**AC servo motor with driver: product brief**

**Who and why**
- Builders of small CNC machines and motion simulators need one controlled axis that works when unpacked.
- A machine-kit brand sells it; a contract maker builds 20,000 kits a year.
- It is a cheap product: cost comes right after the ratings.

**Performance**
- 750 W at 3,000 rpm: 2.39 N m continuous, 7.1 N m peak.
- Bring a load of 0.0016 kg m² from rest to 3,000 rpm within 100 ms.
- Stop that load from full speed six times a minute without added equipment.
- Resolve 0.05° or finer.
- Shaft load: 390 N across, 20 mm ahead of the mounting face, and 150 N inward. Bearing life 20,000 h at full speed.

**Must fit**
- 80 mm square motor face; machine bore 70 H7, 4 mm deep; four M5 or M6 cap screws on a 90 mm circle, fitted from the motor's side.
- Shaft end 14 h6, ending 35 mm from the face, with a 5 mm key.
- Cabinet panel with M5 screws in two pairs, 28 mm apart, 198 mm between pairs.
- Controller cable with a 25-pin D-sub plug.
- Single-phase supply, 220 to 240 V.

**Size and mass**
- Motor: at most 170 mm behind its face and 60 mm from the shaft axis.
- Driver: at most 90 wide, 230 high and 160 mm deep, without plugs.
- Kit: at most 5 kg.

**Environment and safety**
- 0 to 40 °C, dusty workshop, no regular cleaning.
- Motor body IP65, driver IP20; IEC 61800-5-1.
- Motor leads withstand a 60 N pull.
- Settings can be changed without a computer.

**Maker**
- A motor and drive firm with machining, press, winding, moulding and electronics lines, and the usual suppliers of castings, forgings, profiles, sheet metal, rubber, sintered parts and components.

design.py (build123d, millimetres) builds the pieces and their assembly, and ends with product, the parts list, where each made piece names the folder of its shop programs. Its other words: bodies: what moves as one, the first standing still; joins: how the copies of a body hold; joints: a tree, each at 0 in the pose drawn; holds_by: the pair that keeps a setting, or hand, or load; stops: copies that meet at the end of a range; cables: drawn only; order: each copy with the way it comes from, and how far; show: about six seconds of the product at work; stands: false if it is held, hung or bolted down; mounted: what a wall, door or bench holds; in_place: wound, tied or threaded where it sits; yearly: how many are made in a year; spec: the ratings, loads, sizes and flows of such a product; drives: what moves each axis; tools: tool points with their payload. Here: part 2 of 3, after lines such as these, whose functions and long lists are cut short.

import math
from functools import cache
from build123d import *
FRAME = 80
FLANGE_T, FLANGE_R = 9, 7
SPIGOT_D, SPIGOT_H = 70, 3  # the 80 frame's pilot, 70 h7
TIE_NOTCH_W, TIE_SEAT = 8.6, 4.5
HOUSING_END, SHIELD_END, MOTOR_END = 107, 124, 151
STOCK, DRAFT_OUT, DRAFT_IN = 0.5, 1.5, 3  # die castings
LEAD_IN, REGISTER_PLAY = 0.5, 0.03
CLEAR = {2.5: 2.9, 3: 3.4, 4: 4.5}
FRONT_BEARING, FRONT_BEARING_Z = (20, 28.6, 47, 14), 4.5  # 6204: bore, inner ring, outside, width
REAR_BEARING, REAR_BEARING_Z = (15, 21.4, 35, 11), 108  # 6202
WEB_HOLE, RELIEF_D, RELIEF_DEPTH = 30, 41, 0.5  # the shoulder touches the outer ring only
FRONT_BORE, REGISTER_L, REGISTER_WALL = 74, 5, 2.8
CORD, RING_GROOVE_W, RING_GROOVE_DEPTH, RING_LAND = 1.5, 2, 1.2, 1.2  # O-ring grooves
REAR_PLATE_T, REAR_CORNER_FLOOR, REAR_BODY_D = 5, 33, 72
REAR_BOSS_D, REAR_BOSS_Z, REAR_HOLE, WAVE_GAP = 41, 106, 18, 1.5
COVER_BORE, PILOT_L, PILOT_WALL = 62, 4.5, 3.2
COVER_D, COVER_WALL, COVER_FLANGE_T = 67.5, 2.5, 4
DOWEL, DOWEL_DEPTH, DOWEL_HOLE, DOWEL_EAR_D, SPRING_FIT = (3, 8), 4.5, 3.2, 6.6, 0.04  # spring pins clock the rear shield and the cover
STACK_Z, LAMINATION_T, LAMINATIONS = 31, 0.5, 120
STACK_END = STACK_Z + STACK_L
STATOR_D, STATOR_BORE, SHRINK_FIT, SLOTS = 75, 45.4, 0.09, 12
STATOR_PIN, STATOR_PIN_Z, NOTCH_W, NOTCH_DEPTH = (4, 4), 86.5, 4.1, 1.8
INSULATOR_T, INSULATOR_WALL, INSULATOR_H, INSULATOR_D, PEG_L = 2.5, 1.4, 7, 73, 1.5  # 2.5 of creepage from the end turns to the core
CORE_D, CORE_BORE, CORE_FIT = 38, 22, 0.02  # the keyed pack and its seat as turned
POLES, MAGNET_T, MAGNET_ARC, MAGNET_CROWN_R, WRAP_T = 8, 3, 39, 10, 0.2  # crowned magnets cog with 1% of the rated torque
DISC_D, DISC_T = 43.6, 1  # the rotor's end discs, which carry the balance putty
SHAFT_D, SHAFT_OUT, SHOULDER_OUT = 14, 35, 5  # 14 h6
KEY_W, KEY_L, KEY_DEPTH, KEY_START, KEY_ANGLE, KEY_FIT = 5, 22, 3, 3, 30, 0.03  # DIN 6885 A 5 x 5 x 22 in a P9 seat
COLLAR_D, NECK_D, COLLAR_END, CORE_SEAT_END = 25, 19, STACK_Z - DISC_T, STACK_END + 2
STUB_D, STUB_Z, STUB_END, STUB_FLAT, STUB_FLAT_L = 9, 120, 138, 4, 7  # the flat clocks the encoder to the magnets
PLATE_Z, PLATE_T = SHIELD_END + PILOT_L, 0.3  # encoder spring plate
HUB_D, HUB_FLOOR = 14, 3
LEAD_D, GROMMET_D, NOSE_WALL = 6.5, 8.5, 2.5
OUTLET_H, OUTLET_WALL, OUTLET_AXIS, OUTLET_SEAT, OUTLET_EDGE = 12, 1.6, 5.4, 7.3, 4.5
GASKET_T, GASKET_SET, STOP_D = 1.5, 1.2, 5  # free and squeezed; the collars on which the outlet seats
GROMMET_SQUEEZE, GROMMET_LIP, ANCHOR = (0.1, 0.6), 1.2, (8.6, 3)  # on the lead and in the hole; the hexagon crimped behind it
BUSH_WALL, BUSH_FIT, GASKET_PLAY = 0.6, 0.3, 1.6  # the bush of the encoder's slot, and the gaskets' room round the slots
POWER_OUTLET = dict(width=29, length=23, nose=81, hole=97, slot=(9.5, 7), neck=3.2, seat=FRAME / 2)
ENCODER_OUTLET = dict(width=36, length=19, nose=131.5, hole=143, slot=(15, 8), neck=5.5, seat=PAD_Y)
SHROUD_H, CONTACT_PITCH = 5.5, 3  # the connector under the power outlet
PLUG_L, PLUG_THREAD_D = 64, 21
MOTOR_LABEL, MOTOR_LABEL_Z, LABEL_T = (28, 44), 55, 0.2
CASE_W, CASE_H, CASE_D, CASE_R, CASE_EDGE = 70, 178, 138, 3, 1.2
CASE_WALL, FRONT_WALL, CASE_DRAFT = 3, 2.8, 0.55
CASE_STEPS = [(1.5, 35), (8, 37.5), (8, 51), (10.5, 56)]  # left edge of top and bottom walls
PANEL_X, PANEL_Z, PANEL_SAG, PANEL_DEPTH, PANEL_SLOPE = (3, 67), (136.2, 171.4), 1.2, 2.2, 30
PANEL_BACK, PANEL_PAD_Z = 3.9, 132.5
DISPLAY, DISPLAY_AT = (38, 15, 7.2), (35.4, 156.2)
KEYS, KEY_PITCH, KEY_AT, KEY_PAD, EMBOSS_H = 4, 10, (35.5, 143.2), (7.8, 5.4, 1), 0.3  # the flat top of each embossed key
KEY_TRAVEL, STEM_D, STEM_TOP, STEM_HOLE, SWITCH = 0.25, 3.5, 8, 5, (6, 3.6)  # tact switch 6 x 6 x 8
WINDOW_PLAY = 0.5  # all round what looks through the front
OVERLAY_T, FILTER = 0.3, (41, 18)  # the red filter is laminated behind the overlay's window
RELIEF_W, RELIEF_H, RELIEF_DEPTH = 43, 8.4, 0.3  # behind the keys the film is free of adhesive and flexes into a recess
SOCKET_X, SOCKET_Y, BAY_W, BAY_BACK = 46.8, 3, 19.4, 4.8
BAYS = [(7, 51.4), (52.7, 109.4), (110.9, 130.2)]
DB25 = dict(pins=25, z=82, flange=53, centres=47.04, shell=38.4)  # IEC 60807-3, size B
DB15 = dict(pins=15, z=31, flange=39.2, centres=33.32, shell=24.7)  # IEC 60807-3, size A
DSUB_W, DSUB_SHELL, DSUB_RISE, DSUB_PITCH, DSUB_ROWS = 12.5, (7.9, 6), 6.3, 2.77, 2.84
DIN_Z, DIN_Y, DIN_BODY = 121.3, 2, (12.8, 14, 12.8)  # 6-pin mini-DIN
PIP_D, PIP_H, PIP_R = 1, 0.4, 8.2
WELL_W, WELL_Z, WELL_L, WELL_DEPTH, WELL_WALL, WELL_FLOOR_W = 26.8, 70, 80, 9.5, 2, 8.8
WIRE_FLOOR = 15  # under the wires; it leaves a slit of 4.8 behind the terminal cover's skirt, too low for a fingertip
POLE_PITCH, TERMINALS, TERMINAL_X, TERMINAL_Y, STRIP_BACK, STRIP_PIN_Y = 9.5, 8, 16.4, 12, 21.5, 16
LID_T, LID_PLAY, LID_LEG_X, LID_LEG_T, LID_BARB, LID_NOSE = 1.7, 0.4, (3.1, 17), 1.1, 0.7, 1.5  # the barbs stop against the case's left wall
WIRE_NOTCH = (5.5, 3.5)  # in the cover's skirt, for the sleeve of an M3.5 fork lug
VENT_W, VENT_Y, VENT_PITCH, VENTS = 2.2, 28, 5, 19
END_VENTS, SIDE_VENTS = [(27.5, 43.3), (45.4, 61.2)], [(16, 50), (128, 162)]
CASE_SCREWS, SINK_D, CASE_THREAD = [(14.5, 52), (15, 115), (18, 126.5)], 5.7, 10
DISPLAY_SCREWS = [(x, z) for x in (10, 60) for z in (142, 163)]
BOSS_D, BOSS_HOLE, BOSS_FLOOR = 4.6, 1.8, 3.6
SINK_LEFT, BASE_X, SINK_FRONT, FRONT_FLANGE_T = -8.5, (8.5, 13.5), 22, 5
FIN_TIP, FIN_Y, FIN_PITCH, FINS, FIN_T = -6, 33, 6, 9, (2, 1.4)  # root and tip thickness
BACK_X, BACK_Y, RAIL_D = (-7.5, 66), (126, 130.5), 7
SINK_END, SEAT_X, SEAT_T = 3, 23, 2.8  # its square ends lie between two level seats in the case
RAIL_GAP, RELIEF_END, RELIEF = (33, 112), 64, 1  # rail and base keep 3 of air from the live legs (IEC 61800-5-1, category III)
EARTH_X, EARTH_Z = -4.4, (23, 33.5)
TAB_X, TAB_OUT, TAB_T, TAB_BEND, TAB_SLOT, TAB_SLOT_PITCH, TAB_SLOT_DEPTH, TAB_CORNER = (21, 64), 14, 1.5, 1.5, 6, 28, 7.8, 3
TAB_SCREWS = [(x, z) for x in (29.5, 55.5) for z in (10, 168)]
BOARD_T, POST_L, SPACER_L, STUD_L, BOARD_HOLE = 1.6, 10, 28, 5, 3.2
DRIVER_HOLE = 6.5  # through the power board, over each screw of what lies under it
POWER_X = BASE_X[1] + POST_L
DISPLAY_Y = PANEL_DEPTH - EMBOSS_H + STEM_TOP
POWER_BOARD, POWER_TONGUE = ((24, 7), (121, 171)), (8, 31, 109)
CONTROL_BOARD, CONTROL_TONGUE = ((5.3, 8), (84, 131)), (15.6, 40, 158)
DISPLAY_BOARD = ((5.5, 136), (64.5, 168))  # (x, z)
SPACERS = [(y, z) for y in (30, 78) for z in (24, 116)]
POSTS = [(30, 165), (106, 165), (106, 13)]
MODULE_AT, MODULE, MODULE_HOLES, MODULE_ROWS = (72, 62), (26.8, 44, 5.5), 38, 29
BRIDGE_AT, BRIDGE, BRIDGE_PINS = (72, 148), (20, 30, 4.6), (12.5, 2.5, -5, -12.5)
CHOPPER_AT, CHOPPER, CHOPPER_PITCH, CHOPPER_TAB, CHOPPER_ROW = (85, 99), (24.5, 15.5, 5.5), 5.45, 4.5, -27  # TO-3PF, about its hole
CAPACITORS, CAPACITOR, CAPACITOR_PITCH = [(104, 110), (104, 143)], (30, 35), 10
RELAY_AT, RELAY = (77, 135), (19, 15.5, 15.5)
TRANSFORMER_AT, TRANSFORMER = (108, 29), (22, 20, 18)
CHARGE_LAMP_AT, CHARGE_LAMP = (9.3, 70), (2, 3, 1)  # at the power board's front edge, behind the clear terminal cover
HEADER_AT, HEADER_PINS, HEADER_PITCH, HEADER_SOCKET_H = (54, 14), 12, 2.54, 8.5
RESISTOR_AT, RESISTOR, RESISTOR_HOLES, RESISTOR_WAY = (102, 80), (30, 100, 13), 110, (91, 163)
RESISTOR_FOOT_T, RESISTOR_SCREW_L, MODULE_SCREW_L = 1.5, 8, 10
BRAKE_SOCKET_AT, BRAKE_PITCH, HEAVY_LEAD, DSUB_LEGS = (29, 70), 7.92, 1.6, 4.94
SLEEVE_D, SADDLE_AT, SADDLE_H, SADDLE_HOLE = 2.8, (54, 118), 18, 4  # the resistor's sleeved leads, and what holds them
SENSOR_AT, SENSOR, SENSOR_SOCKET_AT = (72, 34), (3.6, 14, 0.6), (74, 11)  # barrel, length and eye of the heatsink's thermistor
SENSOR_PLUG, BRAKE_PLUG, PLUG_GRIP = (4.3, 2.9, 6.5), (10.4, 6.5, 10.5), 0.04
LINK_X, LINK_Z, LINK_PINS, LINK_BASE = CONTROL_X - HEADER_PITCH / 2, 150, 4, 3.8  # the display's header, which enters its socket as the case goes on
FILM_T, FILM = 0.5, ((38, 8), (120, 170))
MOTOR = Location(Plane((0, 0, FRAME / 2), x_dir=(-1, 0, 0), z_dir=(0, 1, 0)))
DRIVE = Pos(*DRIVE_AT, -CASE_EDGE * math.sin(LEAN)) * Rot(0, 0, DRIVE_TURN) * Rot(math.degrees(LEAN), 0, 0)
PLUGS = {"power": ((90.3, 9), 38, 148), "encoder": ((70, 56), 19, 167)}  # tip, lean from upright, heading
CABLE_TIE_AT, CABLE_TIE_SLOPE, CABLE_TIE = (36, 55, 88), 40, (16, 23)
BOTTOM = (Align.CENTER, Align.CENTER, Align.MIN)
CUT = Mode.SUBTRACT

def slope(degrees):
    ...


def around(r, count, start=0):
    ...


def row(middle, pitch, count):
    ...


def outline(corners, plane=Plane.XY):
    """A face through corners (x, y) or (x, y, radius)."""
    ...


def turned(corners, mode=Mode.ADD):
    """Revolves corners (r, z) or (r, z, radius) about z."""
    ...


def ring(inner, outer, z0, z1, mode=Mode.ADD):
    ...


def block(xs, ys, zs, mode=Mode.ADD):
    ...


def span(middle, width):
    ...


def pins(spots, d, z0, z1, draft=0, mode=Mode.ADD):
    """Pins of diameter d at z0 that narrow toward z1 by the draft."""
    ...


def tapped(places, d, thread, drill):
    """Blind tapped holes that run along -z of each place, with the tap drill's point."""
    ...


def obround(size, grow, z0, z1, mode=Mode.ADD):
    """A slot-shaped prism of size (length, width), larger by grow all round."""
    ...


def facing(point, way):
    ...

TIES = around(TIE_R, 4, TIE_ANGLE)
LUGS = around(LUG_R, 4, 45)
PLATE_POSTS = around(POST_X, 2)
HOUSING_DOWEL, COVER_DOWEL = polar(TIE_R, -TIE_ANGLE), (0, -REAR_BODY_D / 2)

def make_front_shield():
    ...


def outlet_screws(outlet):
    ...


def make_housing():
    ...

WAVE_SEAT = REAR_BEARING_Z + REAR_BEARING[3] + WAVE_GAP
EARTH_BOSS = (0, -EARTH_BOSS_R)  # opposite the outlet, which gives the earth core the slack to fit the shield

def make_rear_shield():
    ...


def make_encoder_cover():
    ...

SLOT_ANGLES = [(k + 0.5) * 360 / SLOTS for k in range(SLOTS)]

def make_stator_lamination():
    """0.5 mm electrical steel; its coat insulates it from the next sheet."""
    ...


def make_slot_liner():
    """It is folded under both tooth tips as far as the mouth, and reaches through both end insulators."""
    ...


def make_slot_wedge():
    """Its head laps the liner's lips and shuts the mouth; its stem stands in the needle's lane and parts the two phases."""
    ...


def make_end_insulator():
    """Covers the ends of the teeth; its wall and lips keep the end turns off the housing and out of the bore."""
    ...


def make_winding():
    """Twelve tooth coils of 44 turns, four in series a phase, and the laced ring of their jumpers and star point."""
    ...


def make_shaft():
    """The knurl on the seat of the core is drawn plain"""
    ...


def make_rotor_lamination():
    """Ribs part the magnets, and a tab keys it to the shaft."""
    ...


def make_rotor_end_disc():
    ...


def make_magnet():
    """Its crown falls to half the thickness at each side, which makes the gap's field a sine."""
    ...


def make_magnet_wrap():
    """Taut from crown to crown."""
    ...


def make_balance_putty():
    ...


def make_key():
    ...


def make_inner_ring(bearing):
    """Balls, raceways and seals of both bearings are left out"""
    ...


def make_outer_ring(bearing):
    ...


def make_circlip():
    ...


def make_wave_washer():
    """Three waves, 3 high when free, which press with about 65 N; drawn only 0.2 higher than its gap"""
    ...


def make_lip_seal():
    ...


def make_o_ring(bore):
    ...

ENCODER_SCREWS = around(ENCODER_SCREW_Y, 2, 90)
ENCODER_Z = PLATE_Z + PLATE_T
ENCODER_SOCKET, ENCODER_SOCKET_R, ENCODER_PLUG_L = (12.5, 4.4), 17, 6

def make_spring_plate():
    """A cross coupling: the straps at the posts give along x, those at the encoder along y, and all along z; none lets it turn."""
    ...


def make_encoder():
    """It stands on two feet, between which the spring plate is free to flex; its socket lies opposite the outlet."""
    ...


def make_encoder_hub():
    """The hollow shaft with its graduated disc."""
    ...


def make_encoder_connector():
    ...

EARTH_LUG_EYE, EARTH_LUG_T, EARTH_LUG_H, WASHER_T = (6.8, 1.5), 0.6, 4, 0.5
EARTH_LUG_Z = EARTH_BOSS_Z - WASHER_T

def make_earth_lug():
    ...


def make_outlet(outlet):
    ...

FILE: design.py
def make_gasket(outlet):
    hole = outlet["hole"] - outlet["nose"]
    with BuildPart() as gasket:
        with BuildSketch():
            with Locations((0, outlet["length"] / 2)):
                RectangleRounded(outlet["width"], outlet["length"], 2.5)
            with Locations((0, hole)):
                SlotOverall(*(size + GASKET_PLAY for size in outlet["slot"]), mode=CUT)
                with Locations(*[(x, 0) for x in outlet_screws(outlet)]):
                    Circle(STOP_D / 2 + 0.1, mode=CUT)
        extrude(amount=GASKET_T)
    return gasket.part


def make_encoder_bush():
    slot, neck = ENCODER_OUTLET["slot"], ENCODER_OUTLET["neck"]
    with BuildPart() as bush:
        obround(slot, BUSH_FIT / 2, -neck, 0)
        chamfer(bush.edges().group_by(Axis.Z)[0], LEAD_IN)
        obround(slot, BUSH_WALL, 0, BUSH_WALL)
        obround(slot, -BUSH_WALL, -neck, BUSH_WALL, CUT)
    return bush.part


CONTACTS = [(x, y) for x in row(0, CONTACT_PITCH, 2) for y in row(0, CONTACT_PITCH, 2)]
CONNECTOR_KEY = (span(0, 1), (POWER_OUTLET["slot"][1] / 2 - 2 * BUSH_WALL, POWER_OUTLET["slot"][1] / 2), (LEAD_IN, SHROUD_H))


def make_winding_socket():
    """It takes the three tails of the winding and the earth core; z = 0 lies on the housing."""
    slot = POWER_OUTLET["slot"]
    with BuildPart() as socket:
        obround(slot, PLUG_GRIP / 2, -POWER_OUTLET["neck"], 0)
        chamfer(socket.edges().group_by(Axis.Z)[0], LEAD_IN)
        obround(slot, BUSH_WALL, 0, SHROUD_H)
        obround(slot, -BUSH_WALL, LEAD_IN, SHROUD_H, CUT)
        chamfer(socket.faces().sort_by(Axis.Z)[-1].inner_wires()[0].edges(), LEAD_IN)
        block(*CONNECTOR_KEY)
        pins(CONTACTS, 1, LEAD_IN, SHROUD_H - 1)
    return socket.part


def make_winding_plug():
    """Potted into the power outlet, it mates as that is put on."""
    slot, head = POWER_OUTLET["slot"], SHROUD_H + 0.2
    with BuildPart() as plug:
        obround(slot, -BUSH_WALL - 0.1, LEAD_IN + 0.2, head)
        block(span(0, 1.2), (CONNECTOR_KEY[1][0] - 0.1, slot[1]), (0, head), CUT)
        pins(CONTACTS, 1, 0, head, mode=CUT)
        obround(slot, BUSH_WALL, head, GASKET_SET + OUTLET_H - OUTLET_WALL)
    return plug.part


def make_spring_pin(size):
    """ISO 8752, drawn as fitted, without its slot"""
    r, length = (size[0] + SPRING_FIT) / 2, size[1]
    with BuildPart() as pin:
        turned([(0.6 * r, 0), (r - 0.2, 0), (r, LEAD_IN), (r, length - LEAD_IN), (r - 0.2, length), (0.6 * r, length)])
    return pin.part


def make_grommet(bore, seat, wall, collar):
    with BuildPart() as grommet:
        turned([(bore / 2, -2), (collar / 2, -2, 0.8), (collar / 2, 0), (seat / 2, 0), (seat / 2, wall), (seat / 2 + 0.4, wall), (seat / 2, wall + GROMMET_LIP), (bore / 2, wall + GROMMET_LIP)])
    return grommet.part


def make_lead_anchor():
    """Crimped to a hexagon on the jacket; in its pocket it takes pull, push and twist."""
    with BuildPart() as anchor:
        with BuildSketch():
            RegularPolygon(ANCHOR[0] / 2, 6, major_radius=False, rotation=30)
            Circle(LEAD_D / 2, mode=CUT)
        extrude(amount=ANCHOR[1])
    return anchor.part


def make_round_plug(contacts):
    """A 23 mm circular cable plug; z runs from its threaded mouth to its gland nut."""
    r = PLUG_THREAD_D / 2
    thread = [c for k in range(13) for c in ((r, 0.5 + k), (r - 0.5, 1 + k))]
    with BuildPart() as plug:
        turned([(r - 1.5, 0), (r - 0.5, 0), *thread, (r, 13.5), (r, 16.5), (11.6, 16.5), (11.6, 18.3), (10, 18.3), (10, 20.8), (11.7, 20.8, 0.5), (10.2, 42.5, 0.8),
                (7.8, 42.5), (7.8, PLUG_L, 3.5), (LEAD_D / 2, PLUG_L), (LEAD_D / 2, PLUG_L - 6), (0, PLUG_L - 6), (0, 11), (r - 1.5, 11)])
        for z0, z1, across, angle in ((42.5, 48.3, 17, 0), (49, 59.5, 17.5, 20)):
            with BuildSketch(Plane.XY.offset(z0)):
                RegularPolygon(across / 2, 6, major_radius=False, rotation=angle)
                Circle(across / 2 + 1, mode=Mode.INTERSECT)
                Circle(6, mode=CUT)
            extrude(amount=z1 - z0)
        block(span(0, 2), (r - 2.5, r - 1), (1, 11))  # the key
        pins(around(4.5, 4, 45) if contacts == 4 else around(6.2, 10) + around(2.8, 5), 2 if contacts == 4 else 1, 3, 11)
    return plug.part


def make_cable_tie():
    """Two turns round the looped leads."""
    with BuildPart() as tie:
        with BuildSketch(*(Plane.XY.offset(z) for z in row(0, 2, 2))):
            RectangleRounded(CABLE_TIE[0] + 2, CABLE_TIE[1] + 2, 5)
            RectangleRounded(*CABLE_TIE, 4, mode=CUT)
        extrude(amount=0.8, both=True)
        block(span(0, 4), (CABLE_TIE[1] / 2 + 0.5, CABLE_TIE[1] / 2 + 4), span(0, 4.5))
    return tie.part


def make_label(size):
    with BuildPart() as label:
        with BuildSketch():
            RectangleRounded(*size, 1.5)
        extrude(amount=LABEL_T)
    return label.part


# ---------------------------------------------------------------- Drive: case
def front(y):
    """A sketch plane (x, z) at depth y that looks toward the viewer."""
    return Plane.XZ.offset(-y)


def inward(y):
    """A sketch plane (z, x) at depth y that looks into the case."""
    return Plane((0, y, 0), x_dir=(0, 0, 1), z_dir=(0, 1, 0))


def case_wall(y):
    return CASE_WALL - (y - FRONT_WALL) * slope(CASE_DRAFT)


def panel_outline(plane, inset=0):
    """The display's recess, with its bowed lower edge; the sketch's x is the drive's z."""
    (x0, x1), (z0, z1) = (PANEL_X[0] + inset, PANEL_X[1] - inset), (PANEL_Z[0] + inset, PANEL_Z[1] - inset)
    with BuildSketch(plane) as panel:
        with BuildLine():
            Polyline((z0, x0), (z1, x0), (z1, x1), (z0, x1))
            ThreePointArc((z0, x1), (z0 - PANEL_SAG, (x0 + x1) / 2), (z0, x0))
        make_face()
        fillet(panel.vertices(), 3 - inset)
    return panel.sketch


KEY_XS = row(KEY_AT[0], KEY_PITCH, KEYS)
TERMINAL_ZS = row(WELL_Z, -POLE_PITCH, TERMINALS)
VENT_YS = [VENT_Y + k * VENT_PITCH for k in range(VENTS)]


@cache
def heatsink_room():
    """Between the two seats of the heatsink's ends, which are level from front to rear and open toward the left."""
    end = SEAT_T - (SEAT_X + CASE_W) * slope(CASE_DRAFT)
    with BuildPart() as room:
        extrude(outline([(-CASE_W, end), (SEAT_X, SEAT_T), (SEAT_X, CASE_H - SEAT_T), (-CASE_W, CASE_H - end)], front(CASE_D)), CASE_D - SINK_FRONT)
    return room.part


@cache
def case_room():
    """The inside, which is open to the rear and, behind the heatsink's front, to the left."""
    wall = case_wall(CASE_D)
    with BuildPart() as room:
        with BuildSketch(front(CASE_D)):
            with Locations((CASE_W / 2, CASE_H / 2)):
                RectangleRounded(CASE_W - 2 * wall, CASE_H - 2 * wall, 2.3)
        extrude(amount=CASE_D - FRONT_WALL, taper=CASE_DRAFT)
        block((0, SEAT_X), (SINK_FRONT, CASE_D), (0, CASE_H), CUT)
        add(heatsink_room())
    return room.part


@cache
def case_openings():
    """Recesses and windows of the front."""
    with BuildPart() as cuts:
        extrude(panel_outline(inward(0)), PANEL_DEPTH, taper=PANEL_SLOPE)
        for (width, height), depth in ((DISPLAY[:2], PANEL_BACK), ([size - WINDOW_PLAY for size in FILTER], PANEL_DEPTH + LABEL_T)):
            block(span(DISPLAY_AT[0], width + 2 * WINDOW_PLAY), (1, depth), span(DISPLAY_AT[1], height + 2 * WINDOW_PLAY))
        with BuildSketch(inward(PANEL_DEPTH)):
            with Locations((KEY_AT[1], KEY_AT[0])):
                RectangleRounded(RELIEF_H, RELIEF_W, 1)
        extrude(amount=RELIEF_DEPTH, taper=PANEL_SLOPE)
        with Locations(*[facing((x, 1, KEY_AT[1]), (0, 1, 0)) for x in KEY_XS]):
            Cylinder(STEM_HOLE / 2, PANEL_BACK - 1, align=BOTTOM)
        with BuildSketch(inward(0)):
            for z0, z1 in BAYS:
                with Locations(((z0 + z1) / 2, SOCKET_X)):
                    RectangleRounded(z1 - z0, BAY_W, 0.6)
        extrude(amount=SOCKET_Y, taper=2)
        with Locations(*[facing((SOCKET_X + x, SOCKET_Y, DIN_Z + z), (0, -1, 0)) for x, z in around(PIP_R, 4)]):
            Cone(PIP_D / 2, PIP_D / 4, PIP_H, align=BOTTOM, mode=CUT)
        for z, length in ((DB15["z"], DB15["flange"]), (DB25["z"], DB25["flange"]), (DIN_Z, DIN_BODY[1])):
            block(span(SOCKET_X, DSUB_W + 1.5), (1, BAY_BACK), span(z, length + 2 * WINDOW_PLAY))
        with BuildSketch(inward(0)):
            with Locations((WELL_Z, 0)):
                Rectangle(WELL_L, 2 * WELL_W)
        extrude(amount=WELL_DEPTH, taper=0.6)
        block((-WELL_W, WELL_FLOOR_W), (WELL_DEPTH, WIRE_FLOOR), span(WELL_Z, WELL_L - 2 * WELL_DEPTH * slope(0.6)))
    return cuts.part


def make_case():
    with BuildPart() as case:
        with BuildSketch(front(CASE_D)):
            with Locations((CASE_W / 2, CASE_H / 2)):
                RectangleRounded(CASE_W, CASE_H, CASE_R)
        extrude(amount=CASE_D)
        chamfer(case.edges().group_by(Axis.Y)[0], CASE_EDGE)
        add(case_room(), mode=CUT)
        edge = [(-1, SINK_FRONT), (CASE_STEPS[0][0], SINK_FRONT), *CASE_STEPS, (CASE_STEPS[-1][0], CASE_D), (-1, CASE_D)]
        extrude(outline(edge), CASE_H, mode=CUT)
        block((TAB_X[0] - 0.4, TAB_X[1] + 0.4), (BACK_Y[1] - 0.3, CASE_D), (0, CASE_H), CUT)
        # floors behind the recesses, the terminal well and the display board's bosses
        block((CASE_WALL - 1, CASE_W - CASE_WALL + 1), (FRONT_WALL - 1, PANEL_BACK), (PANEL_PAD_Z, CASE_H - CASE_WALL + 1))
        block(span(SOCKET_X, BAY_W + 3.6), (FRONT_WALL - 1, BAY_BACK), (CASE_WALL - 1, PANEL_PAD_Z))
        well = span(WELL_Z, WELL_L + 2 * WELL_WALL)
        extrude(outline([(well[0], 1.5), (well[1], 1.5), (well[1], WELL_W + WELL_WALL, 1.5), (well[0], WELL_W + WELL_WALL, 1.5)], inward(FRONT_WALL - 1)), WELL_DEPTH - FRONT_WALL + 1, taper=0.6)
        with Locations(*[facing((x, PANEL_BACK, z), (0, 1, 0)) for x, z in DISPLAY_SCREWS]):
            Cone(BOSS_D / 2 + 0.1, BOSS_D / 2, DISPLAY_Y - PANEL_BACK, align=BOTTOM)
        with Locations(*[facing((x, BOSS_FLOOR, z), (0, 1, 0)) for x, z in DISPLAY_SCREWS]):
            Cylinder(BOSS_HOLE / 2, DISPLAY_Y - BOSS_FLOOR, align=BOTTOM, mode=CUT)
        block((1, WELL_FLOOR_W), (WIRE_FLOOR, WIRE_FLOOR + WELL_WALL), span(WELL_Z, WELL_L - 2 * WELL_DEPTH * slope(0.6)))
        add(case_openings(), mode=CUT)
        with BuildSketch():
            for x0, x1 in END_VENTS:
                with Locations(*[((x0 + x1) / 2, y) for y in VENT_YS]):
                    Rectangle(x1 - x0, VENT_W)
        extrude(amount=CASE_H, mode=CUT)
        with BuildSketch(Plane.YZ.offset(CASE_W)):
            for z0, z1 in SIDE_VENTS:
                with Locations(*[(y, (z0 + z1) / 2) for y in VENT_YS]):
                    Rectangle(VENT_W, z1 - z0)
        extrude(amount=-CASE_WALL - 1, mode=CUT)
        with Locations(*[facing((x, y, z), (0, 0, way)) for x, y in CASE_SCREWS for z, way in ((0, -1), (CASE_H, 1))]):
            CounterSinkHole(BOARD_HOLE / 2, SINK_D / 2, CASE_WALL, 90)
    return case.part


# Pieces on the front have x to the right, y up and z toward the viewer.
OVERLAY_INSET = PANEL_DEPTH * slope(PANEL_SLOPE) + 0.2


def key_embossings(z, mode=Mode.ADD):
    width, height, radius = KEY_PAD
    with BuildSketch(Plane.XY.offset(z)) as feet:
        with Locations(*[(x, KEY_AT[1]) for x in KEY_XS]):
            RectangleRounded(width + 2 * EMBOSS_H, height + 2 * EMBOSS_H, radius + EMBOSS_H)
    return extrude(feet.sketch, EMBOSS_H, taper=45, mode=mode)


def make_overlay():
    """One film; a finger presses each embossed key down on the stem of its switch."""
    with BuildPart() as overlay:
        extrude(panel_outline(Plane((0, 0, OVERLAY_T), x_dir=(0, 1, 0), z_dir=(0, 0, -1)), OVERLAY_INSET), OVERLAY_T)
        key_embossings(OVERLAY_T)
        key_embossings(0, CUT)
        with BuildSketch():
            with Locations(DISPLAY_AT):
                RectangleRounded(*DISPLAY[:2], 0.5)
        extrude(amount=OVERLAY_T, mode=CUT)
    return overlay.part


LID_SKIRT = WELL_DEPTH + LID_BARB


def terminal_cover_envelope():
    """The drafted outside, from the barbs' crest (z = 0) to the face."""
    with BuildPart() as body:
        with BuildSketch():
            with Locations(((WELL_W - LID_PLAY) / 2, 0)):
                RectangleRounded(WELL_W - LID_PLAY, WELL_L - LID_PLAY, 1)
        extrude(amount=LID_SKIRT, taper=1)
    return body.part


def make_terminal_cover():
    """Its barbs hold on 45 degree ramps: about 25 N, by a nail in an end notch, draws it off."""
    end, under = (WELL_L - LID_PLAY) / 2, LID_SKIRT - LID_T
    leg = end - LID_LEG_T
    side = [(LID_T, leg + 3), (LID_LEG_X[0], leg + 3), (LID_LEG_X[0], leg), (LID_LEG_X[1], leg), (LID_LEG_X[1], leg + 3), (WELL_W + 3, leg + 3)]
    with BuildPart() as cover:
        add(terminal_cover_envelope())
        extrude(outline(side + [(x, -y) for x, y in reversed(side)]), under, taper=1.2, mode=CUT)
        with BuildSketch():
            with Locations(*[(0, z - WELL_Z) for z in TERMINAL_ZS]):
                Rectangle(2 * LID_T + 1, WIRE_NOTCH[0])
        extrude(amount=WIRE_NOTCH[1], taper=1, mode=CUT)
        for way in (1, -1):
            barb = [(leg, 0), (end - 0.3, LID_BARB + 0.3), (end + LID_BARB, 0), (end + LID_BARB, -0.2), (end - 0.1, -LID_NOSE), (leg, -LID_NOSE)]
            extrude(outline([(way * y, z) for y, z in barb], Plane.YZ.offset(LID_LEG_X[0])), LID_LEG_X[1] - LID_LEG_X[0])
    return cover.part


# ---------------------------------------------------------------- Drive: chassis
RAIL_X = CASE_SCREWS[1][0] + RAIL_D / 2


def heatsink_corners():
    """The extruded section: front flange, fins, base with two screw rails and a relief under the live legs, and the back wall."""
    left, right = BASE_X
    corners = [(SINK_LEFT, SINK_FRONT, 0.5), (SINK_LEFT, SINK_FRONT + FRONT_FLANGE_T, 0.5), (left, SINK_FRONT + FRONT_FLANGE_T, 1)]
    for y in (FIN_Y + k * FIN_PITCH for k in range(FINS)):
        corners += [(left, y - FIN_T[0] / 2, 1), (FIN_TIP, y - FIN_T[1] / 2, 0.6), (FIN_TIP, y + FIN_T[1] / 2, 0.6), (left, y + FIN_T[0] / 2, 1)]
    corner_x, corner_y = CASE_SCREWS[2][0] + RAIL_D / 2, CASE_SCREWS[2][1] - RAIL_D / 2
    corners += [(left, BACK_Y[0], 1), (BACK_X[0], BACK_Y[0], 0.5), (BACK_X[0], BACK_Y[1], 0.5), (BACK_X[1], BACK_Y[1], 0.5), (BACK_X[1], BACK_Y[0], 0.5),
                (corner_x, BACK_Y[0], 1), (corner_x, corner_y, 1.5), (right, corner_y, 1)]
    for _, y in reversed(CASE_SCREWS[:2]):
        relief = [(right, RELIEF_END, 0.4), (right - RELIEF, RELIEF_END, 0.4), (right - RELIEF, y + RAIL_D / 2, 0.5)]
        corners += relief if y < RELIEF_END else [(right, y + RAIL_D / 2, 1)]
        corners += [(RAIL_X, y + RAIL_D / 2, 2), (RAIL_X, y - RAIL_D / 2, 2), (right, y - RAIL_D / 2, 1)]
    return corners + [(right, SINK_FRONT, 0.5)]


MODULE_SCREWS = [(MODULE_AT[0], z) for z in row(MODULE_AT[1], MODULE_HOLES, 2)]
RESISTOR_SCREWS = [(RESISTOR_AT[0], z) for z in row(RESISTOR_AT[1], RESISTOR_HOLES, 2)]
SINK_SCREWS = MODULE_SCREWS + [BRIDGE_AT, CHOPPER_AT]
BASE_TAPS = SPACERS + POSTS + SINK_SCREWS + RESISTOR_SCREWS + [SENSOR_AT]
RESISTOR_WAY_D = 8


def make_heatsink():
    with BuildPart() as sink:
        extrude(outline(heatsink_corners(), Plane.XY.offset(SINK_END)), CASE_H - 2 * SINK_END)
        block((BASE_X[1], RAIL_X), span(CASE_SCREWS[0][1], RAIL_D + 3), RAIL_GAP, CUT)
        with BuildSketch(Plane.YZ.offset(BASE_X[1])):
            with Locations(*BASE_TAPS):
                Circle(3 / 2)
            with Locations(RESISTOR_WAY):
                Circle(RESISTOR_WAY_D / 2)
        extrude(amount=BASE_X[0] - BASE_X[1] - 0.5, mode=CUT)
        with Locations(*[facing((EARTH_X, SINK_FRONT, z), (0, 1, 0)) for z in EARTH_Z], *[facing((x, BACK_Y[0], z), (0, 1, 0)) for x, z in TAB_SCREWS]):
            Cylinder(4 / 2, FRONT_FLANGE_T, align=BOTTOM, mode=CUT)
        tapped([facing((x, y, z), (0, 0, way)) for x, y in CASE_SCREWS for z, way in ((SINK_END, -1), (CASE_H - SINK_END, 1))], 3, CASE_THREAD, CASE_THREAD + 2)
    return sink.part


TAB_SLOTS = row(sum(TAB_X) / 2, TAB_SLOT_PITCH, 2)
TAB_STEP = 0.1  # the step of each tab lies this far off the case


def make_mounting_plate():
    """Stepped back at both ends, so that its screw heads clear the wall."""
    y0, y1, step, outer = BACK_Y[1], CASE_D - TAB_T, CASE_H + TAB_STEP, TAB_BEND + TAB_T
    inner_side = [(y0 + TAB_T, step, TAB_BEND), (CASE_D, step, outer), (CASE_D, CASE_H + TAB_OUT)]
    outer_side = [(y1, CASE_H + TAB_OUT), (y1, step + TAB_T, TAB_BEND), (y0, step + TAB_T, outer)]
    upper = inner_side + outer_side
    with BuildPart() as plate:
        extrude(outline(upper + [(y, CASE_H - z, *r) for y, z, *r in reversed(upper)], Plane.YZ.offset(TAB_X[0])), TAB_X[1] - TAB_X[0])
        with BuildSketch(front(CASE_D)):
            for z in (-TAB_OUT, CASE_H + TAB_OUT):
                with Locations(*[(x, z) for x in TAB_SLOTS]):
                    SlotOverall(2 * TAB_SLOT_DEPTH, TAB_SLOT, rotation=90)  # for M5 screws
                with Locations(*[(x, z) for x in TAB_X]):
                    RegularPolygon(TAB_CORNER, 4)
            with Locations(*TAB_SCREWS):
                Circle(CLEAR[4] / 2)
        extrude(amount=CASE_D - y0, mode=CUT)
    return plate.part


def film_windows():
    """(y, z, width, height) of the insulating sheet's windows for what lies on the heatsink."""
    return [(*MODULE_AT, MODULE_ROWS + 4, MODULE[1] + 2), (BRIDGE_AT[0] - 1.5, BRIDGE_AT[1], BRIDGE[0] + 7, BRIDGE[1] + 2),
            (CHOPPER_AT[0] + (CHOPPER_ROW + CHOPPER_TAB) / 2, CHOPPER_AT[1], CHOPPER_TAB - CHOPPER_ROW + 3, CHOPPER[1] + 2)]


def film_corners():
    (y0, z0), (y1, z1) = FILM
    y, (_, top), (_, low) = POSTS[1][0], POSTS[1], POSTS[2]
    return [(y0, z0, 2), (y - 5, z0, 2), (y - 5, low + 5, 2), (y + 5, low + 5, 2), (y + 5, z0, 2), (y1, z0, 2),
            (y1, z1, 2), (y + 5, z1, 2), (y + 5, top - 5, 2), (y - 5, top - 5, 2), (y - 5, z1, 2), (y0, z1, 2)]


FILM_HOLES = [p for p in SPACERS if p[0] > FILM[0][0]] + [RESISTOR_WAY]


def make_insulating_sheet():
    with BuildPart() as film:
        with BuildSketch():
            add(outline(film_corners()))
            for y, z, width, height in film_windows():
                with Locations((y, z)):
                    RectangleRounded(width, height, 1, mode=CUT)
            with Locations(*FILM_HOLES):
                Circle(RESISTOR_WAY_D / 2, mode=CUT)
        extrude(amount=FILM_T)
    return film.part


# ---------------------------------------------------------------- Drive: boards
def rectangle(corners, radius=1):
    (x0, y0), (x1, y1) = corners
    return [(x0, y0, radius), (x1, y0, radius), (x1, y1, radius), (x0, y1, radius)]


def power_board_corners():
    """A tongue carries the terminals; a notch lets the board lift off past the resistor's leads."""
    (edge, _), (_, top) = POWER_BOARD
    (tip, z0, z1), (y0, y1), floor = POWER_TONGUE, span(RESISTOR_WAY[0], RESISTOR_WAY_D), RESISTOR_WAY[1] - RESISTOR_WAY_D / 2
    corners, notch = rectangle(POWER_BOARD), [(y1, top, 1), (y1, floor, 1), (y0, floor, 1), (y0, top, 1)]
    return corners[:3] + notch + corners[3:] + [(edge, z1, 1), (tip, z1, 1), (tip, z0, 1), (edge, z0, 1)]


def swapped(points):
    return [(b, a, *rest) for a, b, *rest in points]


def control_board_corners():
    """A tongue carries the display's socket."""
    corners, (y0, y1, tip), top = rectangle(CONTROL_BOARD), CONTROL_TONGUE, CONTROL_BOARD[1][1]
    return swapped(corners[:3] + [(y1, top, 1), (y1, tip, 1), (y0, tip, 1), (y0, top, 1)] + corners[3:])


MODULE_POWER_PINS = row(0, -6, 7)
MODULE_SIGNAL_PINS = [pin for pair in row(13, -6, 3) for pin in row(pair, -1.8, 2)] + row(-7.2, -2, 10)  # three bootstrap pairs, then the logic
BRIDGE_ROW = -BRIDGE[0] / 2 - 2.5
SIGNAL_LEAD, PACKAGE_LEAD = 0.9, 1.4
DSUB_LEGS_Y = CONTROL_BOARD[0][0] + DSUB_LEGS
# Plated holes of the heavy leads, of all that lies on the heatsink, and of the sockets' feet
LEAD_HOLES = {"power": [*((STRIP_PIN_Y, z, HEAVY_LEAD) for z in TERMINAL_ZS), *((MODULE_AT[0] - MODULE_ROWS / 2, MODULE_AT[1] + z, HEAVY_LEAD) for z in MODULE_POWER_PINS),
                        *((MODULE_AT[0] + MODULE_ROWS / 2, MODULE_AT[1] + z, SIGNAL_LEAD) for z in MODULE_SIGNAL_PINS),
                        *((BRIDGE_AT[0] + BRIDGE_ROW, BRIDGE_AT[1] + z, PACKAGE_LEAD) for z in BRIDGE_PINS),
                        *((CHOPPER_AT[0] + CHOPPER_ROW, z, PACKAGE_LEAD) for z in row(CHOPPER_AT[1], CHOPPER_PITCH, 3)),
                        *((y, z, 2) for middle, z in CAPACITORS for y in row(middle, CAPACITOR_PITCH, 2)), *((BRAKE_SOCKET_AT[0], z, 1.7) for z in row(BRAKE_SOCKET_AT[1], BRAKE_PITCH, 2))],
              "control": [(z, DSUB_LEGS_Y, BOARD_HOLE) for socket in (DB25, DB15) for z in row(socket["z"], socket["centres"], 2)], "display": []}
BOARDS = {"power": (power_board_corners(), [(*p, BOARD_HOLE) for p in SPACERS + POSTS] + [(*p, DRIVER_HOLE) for p in SINK_SCREWS] + [(*SADDLE_AT, SADDLE_HOLE)]),
          "control": (control_board_corners(), [(*p, BOARD_HOLE) for p in swapped(SPACERS)]),
          "display": (rectangle(DISPLAY_BOARD), [(*p, 2.4) for p in DISPLAY_SCREWS])}


def make_board(name):
    corners, holes = BOARDS[name]
    with BuildPart() as board:
        extrude(outline(corners), BOARD_T)
        for x, y, d in holes + LEAD_HOLES[name]:
            pins([(x, y)], d, 0, BOARD_T, mode=CUT)
    return board.part


def make_power_board():
    return make_board("power")


def make_control_board():
    return make_board("control")


def make_display_board():
    return make_board("display")


# ---------------------------------------------------------------- Drive: bought parts on the heatsink and the boards
def legs(x_root, x, ys, z, width):
    """Flat leads that leave a package sideways at height z and turn up through the power board."""
    for y in ys:
        block((x_root, x), span(y, width), (z, z + 0.5))
        block(span(x, 0.5), span(y, width), (z, POST_L + BOARD_T + 1))


def make_power_module():
    with BuildPart() as module:
        Box(*MODULE, align=BOTTOM)
        pins([(0, y) for y in row(0, MODULE_HOLES, 2)], CLEAR[3], 0, MODULE[2], mode=CUT)
        legs(-MODULE[0] / 2, -MODULE_ROWS / 2, MODULE_POWER_PINS, 3, 1.3)
        legs(MODULE[0] / 2, MODULE_ROWS / 2, MODULE_SIGNAL_PINS, 3, 0.6)
    return module.part


def make_bridge():
    with BuildPart() as bridge:
        Box(*BRIDGE, align=BOTTOM)
        pins([(0, 0)], CLEAR[3], 0, BRIDGE[2], mode=CUT)
        legs(-BRIDGE[0] / 2, BRIDGE_ROW, BRIDGE_PINS, 2.5, 1)
    return bridge.part


def make_brake_transistor():
    with BuildPart() as transistor:
        block((CHOPPER_TAB - CHOPPER[0], CHOPPER_TAB), span(0, CHOPPER[1]), (0, CHOPPER[2]))
        pins([(0, 0)], CLEAR[3], 0, CHOPPER[2], mode=CUT)
        legs(CHOPPER_TAB - CHOPPER[0], CHOPPER_ROW, row(0, CHOPPER_PITCH, 3), 3.3, 1.1)
    return transistor.part


def make_capacitor():
    r, height = CAPACITOR[0] / 2, CAPACITOR[1]
    with BuildPart() as can:
        turned([(0, 0), (r, 0, 1), (r, 3), (r - 0.8, 4), (r, 5), (r, height, 1), (r - 3, height), (r - 3, height - 0.4), (0, height - 0.4)])
    return can.part

def make_relay():
    with BuildPart() as relay:
        Box(*RELAY, align=BOTTOM)
        fillet(relay.edges().group_by(Axis.Z)[-1], 0.5)
    return relay.part


def make_transformer():
    length, width, height = TRANSFORMER
    with BuildPart() as transformer:
        Box(length, width, 3, align=BOTTOM)
        block(span(0, length - 3), span(0, 5), (3, height))
        with BuildSketch(Plane.XY.offset(5)):
            RectangleRounded(length - 8, width - 4, 4)
        extrude(amount=height - 7.5)
    return transformer.part


def make_charge_lamp():
    """It shines forward, along the board."""
    with BuildPart() as lamp:
        Box(*CHARGE_LAMP, align=BOTTOM)
    return lamp.part


def make_brake_resistor():
    width, length, height = RESISTOR
    with BuildPart() as resistor:
        Box(*RESISTOR, align=BOTTOM)
        for x in row(0, 4, 7):
            block(span(x, 1.5), span(0, length), (height - 1, height), CUT)
        Box(width - 10, RESISTOR_HOLES + 9, RESISTOR_FOOT_T, align=BOTTOM)
        pins([(0, y) for y in row(0, RESISTOR_HOLES, 2)], CLEAR[3], 0, RESISTOR_FOOT_T, mode=CUT)
    return resistor.part


def make_heatsink_sensor():
    """A thermistor potted in a ring lug."""
    barrel, length, eye = SENSOR
    with BuildPart() as sensor:
        pins([(0, 0)], 6.4, 0, eye)
        block(span(0, barrel - 0.6), (-length, 0), (0, eye))
        with Locations(facing((0, -length, barrel / 2 + 0.1), (0, 1, 0))):
            Cylinder(barrel / 2, length - 5, align=BOTTOM)
        pins([(0, 0)], BOARD_HOLE, 0, eye, mode=CUT)
    return sensor.part


def make_wire_saddle():
    eye = (2 * SLEEVE_D + 0.6, SLEEVE_D + 0.6)
    with BuildPart() as saddle:
        turned([(0, -BOARD_T - 2.5), (1.2, -BOARD_T - 2.5), (SADDLE_HOLE / 2 + 0.4, -BOARD_T), (SADDLE_HOLE / 2 - 0.05, -BOARD_T), (SADDLE_HOLE / 2 - 0.05, 0),
                (3.2, 0), (3.2, 1), (1.5, 2), (1.5, SADDLE_H - eye[1] / 2 - 0.5), (0, SADDLE_H - eye[1] / 2 - 0.5)])
        with BuildSketch(Plane.XZ):
            with Locations((0, SADDLE_H)):
                RectangleRounded(eye[0] + 2, eye[1] + 2, 2)
                RectangleRounded(*eye, 1, mode=CUT)
        extrude(amount=2, both=True)
    return saddle.part


HEADER_SPOTS = [(x, y) for x in row(0, HEADER_PITCH, HEADER_PINS) for y in row(0, HEADER_PITCH, 2)]
HEADER_BODY = (HEADER_PINS * HEADER_PITCH, 2 * HEADER_PITCH)


def header_pins(z0, z1, mode):
    with Locations(*[(x, y, z0) for x, y in HEADER_SPOTS]):
        Box(0.64, 0.64, z1 - z0, align=BOTTOM, mode=mode)


def make_stacking_header():
    with BuildPart() as header:
        with Locations((0, 0, 0), (0, 0, SPACER_L - HEADER_SOCKET_H - 3)):
            Box(*HEADER_BODY, 2.5, align=BOTTOM)
        header_pins(0, SPACER_L - 2.5, Mode.ADD)
    return header.part


def make_header_socket():
    with BuildPart() as socket:
        Box(*HEADER_BODY, HEADER_SOCKET_H, align=BOTTOM)
        header_pins(2, HEADER_SOCKET_H, CUT)
    return socket.part


LINK_SPOTS = [(0, y) for y in row(0, HEADER_PITCH, LINK_PINS)]


def make_link_plug():
    with BuildPart() as header:
        Box(HEADER_PITCH, LINK_PINS * HEADER_PITCH, LINK_BASE, align=BOTTOM)
        with Locations(*LINK_SPOTS):
            Box(0.64, 0.64, LINK_BASE + 6, align=BOTTOM)
    return header.part


def make_link_socket():
    """z = 0 is its mouth, whose funnels gather the pins from 0.6 aside."""
    with BuildPart() as socket:
        Box(HEADER_PITCH, LINK_PINS * HEADER_PITCH, HEADER_SOCKET_H, align=BOTTOM)
        with Locations(*LINK_SPOTS):
            Box(0.64, 0.64, HEADER_SOCKET_H - 2, align=BOTTOM, mode=CUT)
        with BuildSketch():
            with Locations(*LINK_SPOTS):
                Rectangle(1.9, 1.9)
        extrude(amount=0.7, taper=45, mode=CUT)
    return socket.part


def make_wire_socket(plug):
    with BuildPart() as socket:
        Box(plug[0] + 1.6, plug[1] + 1.6, plug[2] - 0.5, align=BOTTOM)
        with Locations((0, 0, 2)):
            add(make_wire_plug((plug[0] - PLUG_GRIP, *plug[1:])), mode=CUT)
    return socket.part


def make_wire_plug(plug):
    with BuildPart() as body:
        Box(*plug, align=BOTTOM)
        block(span(0, 1.5), (0, plug[1] / 2 + 0.8), (0, plug[2]))  # the key
    return body.part


def make_digits():
    """Five seven-segment digits with their points."""
    bars = [(0, y, 3.4, 0.9) for y in (-4.2, 0, 4.2)] + [(x, y, 0.9, 3.1) for x in (-2.3, 2.3) for y in (-2.1, 2.1)] + [(3.4, -4.4, 0.8, 0.8)]
    with BuildPart() as digits:
        Box(*DISPLAY, align=BOTTOM)
        with BuildSketch(Plane.XY.offset(DISPLAY[2])):
            for x, y, width, height in bars:
                with Locations(*[(middle + x, y + 1) for middle in row(-0.3, 7.4, 5)]):
                    Rectangle(width, height)
        extrude(amount=-0.2, mode=CUT)
    return digits.part


STEM_FLANGE = (SWITCH[1] - 1.4, SWITCH[1] - 0.6)


def make_tact_switch():
    with BuildPart() as switch:
        Box(SWITCH[0], SWITCH[0], SWITCH[1], align=BOTTOM)
        block(span(0, 4.5), span(0, 4.5), (STEM_FLANGE[0] - KEY_TRAVEL, STEM_FLANGE[1]), CUT)
        pins([(0, 0)], STEM_D + 0.1, STEM_FLANGE[1], SWITCH[1], mode=CUT)
    return switch.part


def make_switch_stem():
    with BuildPart() as stem:
        block(span(0, 4.4), span(0, 4.4), STEM_FLANGE)
        pins([(0, 0)], STEM_D, STEM_FLANGE[0], STEM_TOP)
    return stem.part


def d_shape(socket, inset, z):
    """The D: its wide side is toward -x."""
    x, y, lean = DSUB_SHELL[0] / 2 - inset, socket["shell"] / 2 + 0.4 - inset, (DSUB_SHELL[0] - 2 * inset) * slope(10)
    return outline([(-x, -y, 2.5 - inset), (x, lean - y, 2.5 - inset), (x, y - lean, 2.5 - inset), (-x, y, 2.5 - inset)], Plane.XY.offset(z))


DSUB_FLANGE_T, DSUB_DEPTH, JACK_D, JACK_L = 0.8, 12.5, 2.85, 5  # jack posts are 4-40 UNC


def jack_spots(socket):
    return [(0, y) for y in row(0, socket["centres"], 2)]


def make_dsub_shell(socket):
    with BuildPart() as shell:
        with BuildSketch():
            RectangleRounded(DSUB_W, socket["flange"], 1.2)
        extrude(amount=-DSUB_FLANGE_T)
        extrude(d_shape(socket, -0.8, 0), 0.6)
        extrude(d_shape(socket, 0, 0), DSUB_SHELL[1])
        extrude(d_shape(socket, 0.5, -DSUB_FLANGE_T), DSUB_SHELL[1] + DSUB_FLANGE_T, mode=CUT)
        pins(jack_spots(socket), 3.1, -DSUB_FLANGE_T, 0, mode=CUT)
    return shell.part


def make_dsub_insert(socket):
    long_row = (socket["pins"] + 1) // 2
    with BuildPart() as insert:
        block((1 - DSUB_RISE, DSUB_RISE), span(0, socket["flange"] - 0.4), (-DSUB_DEPTH, -DSUB_FLANGE_T))
        extrude(d_shape(socket, 0.5, -DSUB_FLANGE_T), DSUB_SHELL[1] + DSUB_FLANGE_T)
        contacts = [(x, y) for x, count in ((-DSUB_ROWS / 2, long_row), (DSUB_ROWS / 2, long_row - 1)) for y in row(0, DSUB_PITCH, count)]
        pins(contacts, 1.3, 1, DSUB_SHELL[1], mode=CUT)
        pins(jack_spots(socket), JACK_D, -JACK_L - 1.5, -DSUB_FLANGE_T, mode=CUT)
    return insert.part


def make_din_shield():
    width, height, depth = DIN_BODY
    with BuildPart() as shield:
        block((DSUB_RISE - width, DSUB_RISE), span(0, height), (-depth, 0))
        block((DSUB_RISE - width + 0.3, DSUB_RISE), span(0, height - 0.6), (-depth, -0.3), CUT)
        ring(0, 11.4, -0.3, 0.4)
        ring(0, 10.4, -0.3, 0.4, CUT)
    return shield.part


def make_din_insert():
    width, height, depth = DIN_BODY
    with BuildPart() as insert:
        block((DSUB_RISE - width + 0.3, DSUB_RISE), span(0, height - 0.6), (-depth, -0.3))
        ring(8.4, 9.7, -7, 0, CUT)
        pins([(x, y * way) for x, y in ((-2, 2), (0.1, 2.6), (2.2, 1.2)) for way in (1, -1)], 1.2, -6, 0, mode=CUT)
        block((-2.4, -0.2), span(0, 1.5), (-6, 0), CUT)
    return insert.part


STRIP_W, TERMINAL_T = 2 * (POWER_X - TERMINAL_X), 0.8


def make_barrier_strip():
    """z = 0 is the face under the terminal plates."""
    with BuildPart() as strip:
        block(span(0, STRIP_W), span(0, TERMINALS * POLE_PITCH + 1), (TERMINAL_Y - STRIP_BACK, 0))
        for y in row(0, POLE_PITCH, TERMINALS - 1):
            block(span(0, STRIP_W), span(y, 1.2), (0, TERMINAL_Y - LID_T))
        pins([(0, y) for y in row(0, POLE_PITCH, TERMINALS)], 3.5, -7.5, 0, mode=CUT)
    return strip.part


def make_terminal_plate():
    with BuildPart() as plate:
        Box(STRIP_W - 1.6, 4.4, TERMINAL_T, align=BOTTOM)
        Box(7.4, 7.4, TERMINAL_T, align=BOTTOM)
        pins([(0, 0)], 3.7, 0, TERMINAL_T, mode=CUT)
    return plate.part


# ---------------------------------------------------------------- Fasteners (z = 0 bears on the work, the shank points to -z)
def shank(d, length):
    turned([(0, 0), (d / 2, 0), (d / 2, 0.12 * d - length), (0.38 * d, -length), (0, -length)])


def cross_recess(d, top):
    for size in ((1.1 * d, 0.24 * d), (0.24 * d, 1.1 * d)):
        block(span(0, size[0]), span(0, size[1]), (top - 0.45 * d, top), CUT)


def make_socket_screw(d, length):
    head, key = {2.5: (4.5, 2), 3: (5.5, 2.5), 4: (7, 3)}[d]
    with BuildPart() as screw:
        shank(d, length)
        turned([(0, 0), (head / 2, 0), (head / 2, 0.9 * d), (0.45 * head, d), (0, d)])
        with BuildSketch(Plane.XY.offset(d)):
            RegularPolygon(key / 2, 6, major_radius=False)
        extrude(amount=-0.55 * d, mode=CUT)
    return screw.part


def make_pan_screw(d, length):
    head, height = {2.2: (4.2, 1.8), 3: (5.6, 2.4), 3.5: (7, 2.6), 4: (8, 3.1)}[d]
    with BuildPart() as screw:
        shank(d, length)
        turned([(0, 0), (head / 2, 0), (head / 2, height, 0.6 * height), (0, height)])
        cross_recess(d, height)
    return screw.part


def make_washer_screw(length):
    """M3 with a captive spring washer, drawn flat."""
    with BuildPart() as screw:
        with Locations((0, 0, WASHER_T)):
            add(make_pan_screw(3, length))
        pins([(0, 0)], 6, 0, WASHER_T)
    return screw.part


def make_countersunk_screw():
    """DIN 965 M3 x 10; z = 0 is the top of the head."""
    with BuildPart() as screw:
        shank(3, 10)
        pins([(0, 0)], SINK_D - 0.1, 0, -1.3, 45)
        cross_recess(3, 0)
    return screw.part


def make_washer():
    """Its teeth bite through paint and anodising; drawn flat"""
    with BuildPart() as washer:
        ring(4.3, 8, 0, WASHER_T)
    return washer.part


def make_spacer(d, length, stud, across):
    """A hexagon post with a stud below and a tapped hole above."""
    with BuildPart() as spacer:
        with BuildSketch():
            RegularPolygon(across / 2, 6, major_radius=False)
        extrude(amount=length)
        shank(d, stud)
        pins([(0, 0)], d, length, max(length - 7, 0.8), mode=CUT)
    return spacer.part


# ---------------------------------------------------------------- Places
ROTOR = MOTOR * Rot(0, 0, KEY_ANGLE)
OVER = Rot(180, 0, 0)
POWER_TOP = POWER_X + BOARD_T


def on_drive(point, z_dir, x_dir):
    return DRIVE * Location(Plane(point, x_dir=x_dir, z_dir=z_dir))


def on_front(x, y, z):
    return on_drive((x, y, z), (0, -1, 0), (1, 0, 0))


def on_back(x, y, z):
    return on_drive((x, y, z), (0, 1, 0), (1, 0, 0))


def to_right(x, spot):
    return on_drive((x, *spot), (1, 0, 0), (0, 1, 0))


def to_left(x, spot):
    return on_drive((x, *spot), (-1, 0, 0), (0, 1, 0))


def outlet_place(outlet, lift=GASKET_SET):
    return Pos(0, outlet["nose"], FRAME / 2 + outlet["seat"] + lift)


def plug_place(name):
    tip, lean, heading = PLUGS[name]
    return Pos(*tip, (PLUG_THREAD_D / 2 - 0.2) * math.sin(math.radians(lean))) * Rot(0, 0, heading) * Rot(0, lean, 0)


def point(place, *xyz):
    return [round(v, 3) for v in (place * Pos(*xyz)).position]


def way(place, *xyz):
    return [round(v, 6) for v in ((place * Pos(*xyz)).position - place.position).normalized()]


OUTLETS = (POWER_OUTLET, ENCODER_OUTLET)
RING_MIDDLE = RING_LAND + RING_GROOVE_W / 2
GASKET_SINK = (GASKET_SET - GASKET_T) / 2

if __name__ == "__main__":
    stator_lamination, rotor_lamination, liner, insulator = make_stator_lamination(), make_rotor_lamination(), make_slot_liner(), make_end_insulator()
    magnet, putty, end_disc, wedge, switch, stem = make_magnet(), make_balance_putty(), make_rotor_end_disc(), make_slot_wedge(), make_tact_switch(), make_switch_stem()
    shield_screw, cover_screw, outlet_screw = make_socket_screw(4, 12), make_socket_screw(3, 10), make_socket_screw(2.5, 12)
    pan_m3_short, pan_m3, pan_m4 = make_pan_screw(3, 5), make_pan_screw(3, 6), make_pan_screw(4, 6)
    terminal_screw, boss_screw = make_pan_screw(3.5, 7), make_pan_screw(2.2, 6.5)
    case_screw, washer, terminal_plate, capacitor = make_countersunk_screw(), make_washer(), make_terminal_plate(), make_capacitor()
    post, spacer, jack_post = make_spacer(3, POST_L, STUD_L, 5), make_spacer(3, SPACER_L, STUD_L + 1, 5), make_spacer(JACK_D, 4.8, JACK_L, 4.75)
    grommet, anchor = make_grommet(LEAD_D - GROMMET_SQUEEZE[0], GROMMET_D + GROMMET_SQUEEZE[1], NOSE_WALL, GROMMET_D + 2), make_lead_anchor()
    module_screw, resistor_screw, dowel = make_washer_screw(MODULE_SCREW_L), make_washer_screw(RESISTOR_SCREW_L), make_spring_pin(DOWEL)
    assembly = Compound(children=[
        MOTOR * make_front_shield(),  # Front shield-1
        MOTOR * make_housing(),  # Housing-1
        MOTOR * make_rear_shield(),  # Rear shield-1
        MOTOR * make_encoder_cover(),  # Encoder cover-1
        *[MOTOR * Pos(0, 0, STACK_Z + k * LAMINATION_T) * stator_lamination for k in range(LAMINATIONS)],  # Stator lamination
        *[MOTOR * Pos(0, 0, STACK_Z - INSULATOR_T) * Rot(0, 0, angle) * liner for angle in SLOT_ANGLES],  # Slot liner
        *[MOTOR * Pos(0, 0, STACK_Z - INSULATOR_T) * Rot(0, 0, angle) * wedge for angle in SLOT_ANGLES],  # Slot wedge
        MOTOR * Pos(0, 0, STACK_Z) * Rot(0, 180, 0) * insulator,  # End insulator-1
        MOTOR * Pos(0, 0, STACK_END) * insulator,  # End insulator-2
        MOTOR * make_winding(),  # Stator winding-1
        MOTOR * facing((0, FRAME / 2, STATOR_PIN_Z), (0, -1, 0)) * make_spring_pin(STATOR_PIN),  # Stator pin-1
        *[MOTOR * Pos(*spot, z - DOWEL_DEPTH) * dowel for spot, z in ((HOUSING_DOWEL, HOUSING_END), (COVER_DOWEL, SHIELD_END))],  # Dowel
        ROTOR * make_shaft(),  # Shaft-1
        *[ROTOR * Pos(0, 0, STACK_Z + k * LAMINATION_T) * rotor_lamination for k in range(LAMINATIONS)],  # Rotor lamination
        *[ROTOR * Pos(0, 0, STACK_Z) * Rot(0, 0, k * 360 / POLES) * magnet for k in range(POLES)],  # Rotor magnet
        ROTOR * Pos(0, 0, STACK_Z) * make_magnet_wrap(),  # Magnet wrap-1
        *[ROTOR * Pos(0, 0, z) * end_disc for z in (COLLAR_END, STACK_END)],  # Rotor end disc
        ROTOR * Pos(0, CORE_D / 2 - 3, COLLAR_END) * OVER * putty,  # Balance putty-1
        ROTOR * Pos(0, CORE_D / 2 - 3, STACK_END + DISC_T) * putty,  # Balance putty-2
        ROTOR * Location(Plane((0, SHAFT_D / 2 - KEY_DEPTH, KEY_START + KEY_L / 2 - SHAFT_OUT), x_dir=(0, 0, 1), z_dir=(0, 1, 0))) * make_key(),  # Shaft key-1
        MOTOR * Pos(0, 0, FRONT_BEARING_Z) * make_inner_ring(FRONT_BEARING),  # Front bearing inner-1
        MOTOR * Pos(0, 0, FRONT_BEARING_Z) * make_outer_ring(FRONT_BEARING),  # Front bearing outer-1
        MOTOR * Pos(0, 0, REAR_BEARING_Z) * make_inner_ring(REAR_BEARING),  # Rear bearing inner-1
        MOTOR * Pos(0, 0, REAR_BEARING_Z) * make_outer_ring(REAR_BEARING),  # Rear bearing outer-1
        MOTOR * Pos(0, 0, FRONT_BEARING_Z + FRONT_BEARING[3] + 0.05) * make_circlip(),  # Circlip-1
        MOTOR * Pos(0, 0, WAVE_SEAT - WAVE_GAP / 2) * make_wave_washer(),  # Wave washer-1
        MOTOR * Pos(0, 0, STOCK - SPIGOT_H) * make_lip_seal(),  # Lip seal-1
        MOTOR * Pos(0, 0, FLANGE_T + RING_MIDDLE) * make_o_ring(FRONT_BORE - 2 * CORD),  # Front O-ring-1
        MOTOR * Pos(0, 0, HOUSING_END - RING_MIDDLE) * make_o_ring(STATOR_D - 2 * CORD),  # Rear O-ring-1
        MOTOR * Pos(0, 0, SHIELD_END + RING_MIDDLE) * make_o_ring(COVER_BORE - 2 * CORD),  # Cover O-ring-1
        *[MOTOR * Pos(x, y, TIE_SEAT) * OVER * shield_screw for x, y in TIES],  # Shield screw
        *[MOTOR * Pos(x, y, HOUSING_END + REAR_PLATE_T) * shield_screw for x, y in TIES],  # Shield screw
        *[MOTOR * Pos(x, y, SHIELD_END + COVER_FLANGE_T) * cover_screw for x, y in LUGS],  # Cover screw
        MOTOR * Pos(*EARTH_BOSS, EARTH_LUG_Z) * washer,  # Earth washer
        MOTOR * Pos(*EARTH_BOSS, EARTH_LUG_Z) * make_earth_lug(),  # Earth lug-1
        MOTOR * Pos(*EARTH_BOSS, EARTH_LUG_Z - EARTH_LUG_T) * OVER * pan_m4,  # Earth screw-1
        MOTOR * Pos(0, 0, PLATE_Z) * make_spring_plate(),  # Encoder spring plate-1
        MOTOR * make_encoder(),  # Encoder-1
        ROTOR * make_encoder_hub(),  # Encoder hub-1
        ROTOR * Pos(0, 0, STUB_END + HUB_FLOOR) * shield_screw,  # Hub screw-1
        *[MOTOR * Pos(x, y, PLATE_Z) * OVER * pan_m3_short for x, y in ENCODER_SCREWS],  # Encoder screw
        *[MOTOR * Pos(x, y, ENCODER_Z) * pan_m3_short for x, y in PLATE_POSTS],  # Encoder screw
        MOTOR * Pos(0, -ENCODER_SOCKET_R, ENCODER_OUTLET["hole"]) * make_encoder_connector(),  # Encoder connector-1
        outlet_place(POWER_OUTLET) * make_outlet(POWER_OUTLET),  # Power outlet-1
        outlet_place(ENCODER_OUTLET) * make_outlet(ENCODER_OUTLET),  # Encoder outlet-1
        outlet_place(POWER_OUTLET, GASKET_SINK) * make_gasket(POWER_OUTLET),  # Power outlet gasket-1
        outlet_place(ENCODER_OUTLET, GASKET_SINK) * make_gasket(ENCODER_OUTLET),  # Encoder outlet gasket-1
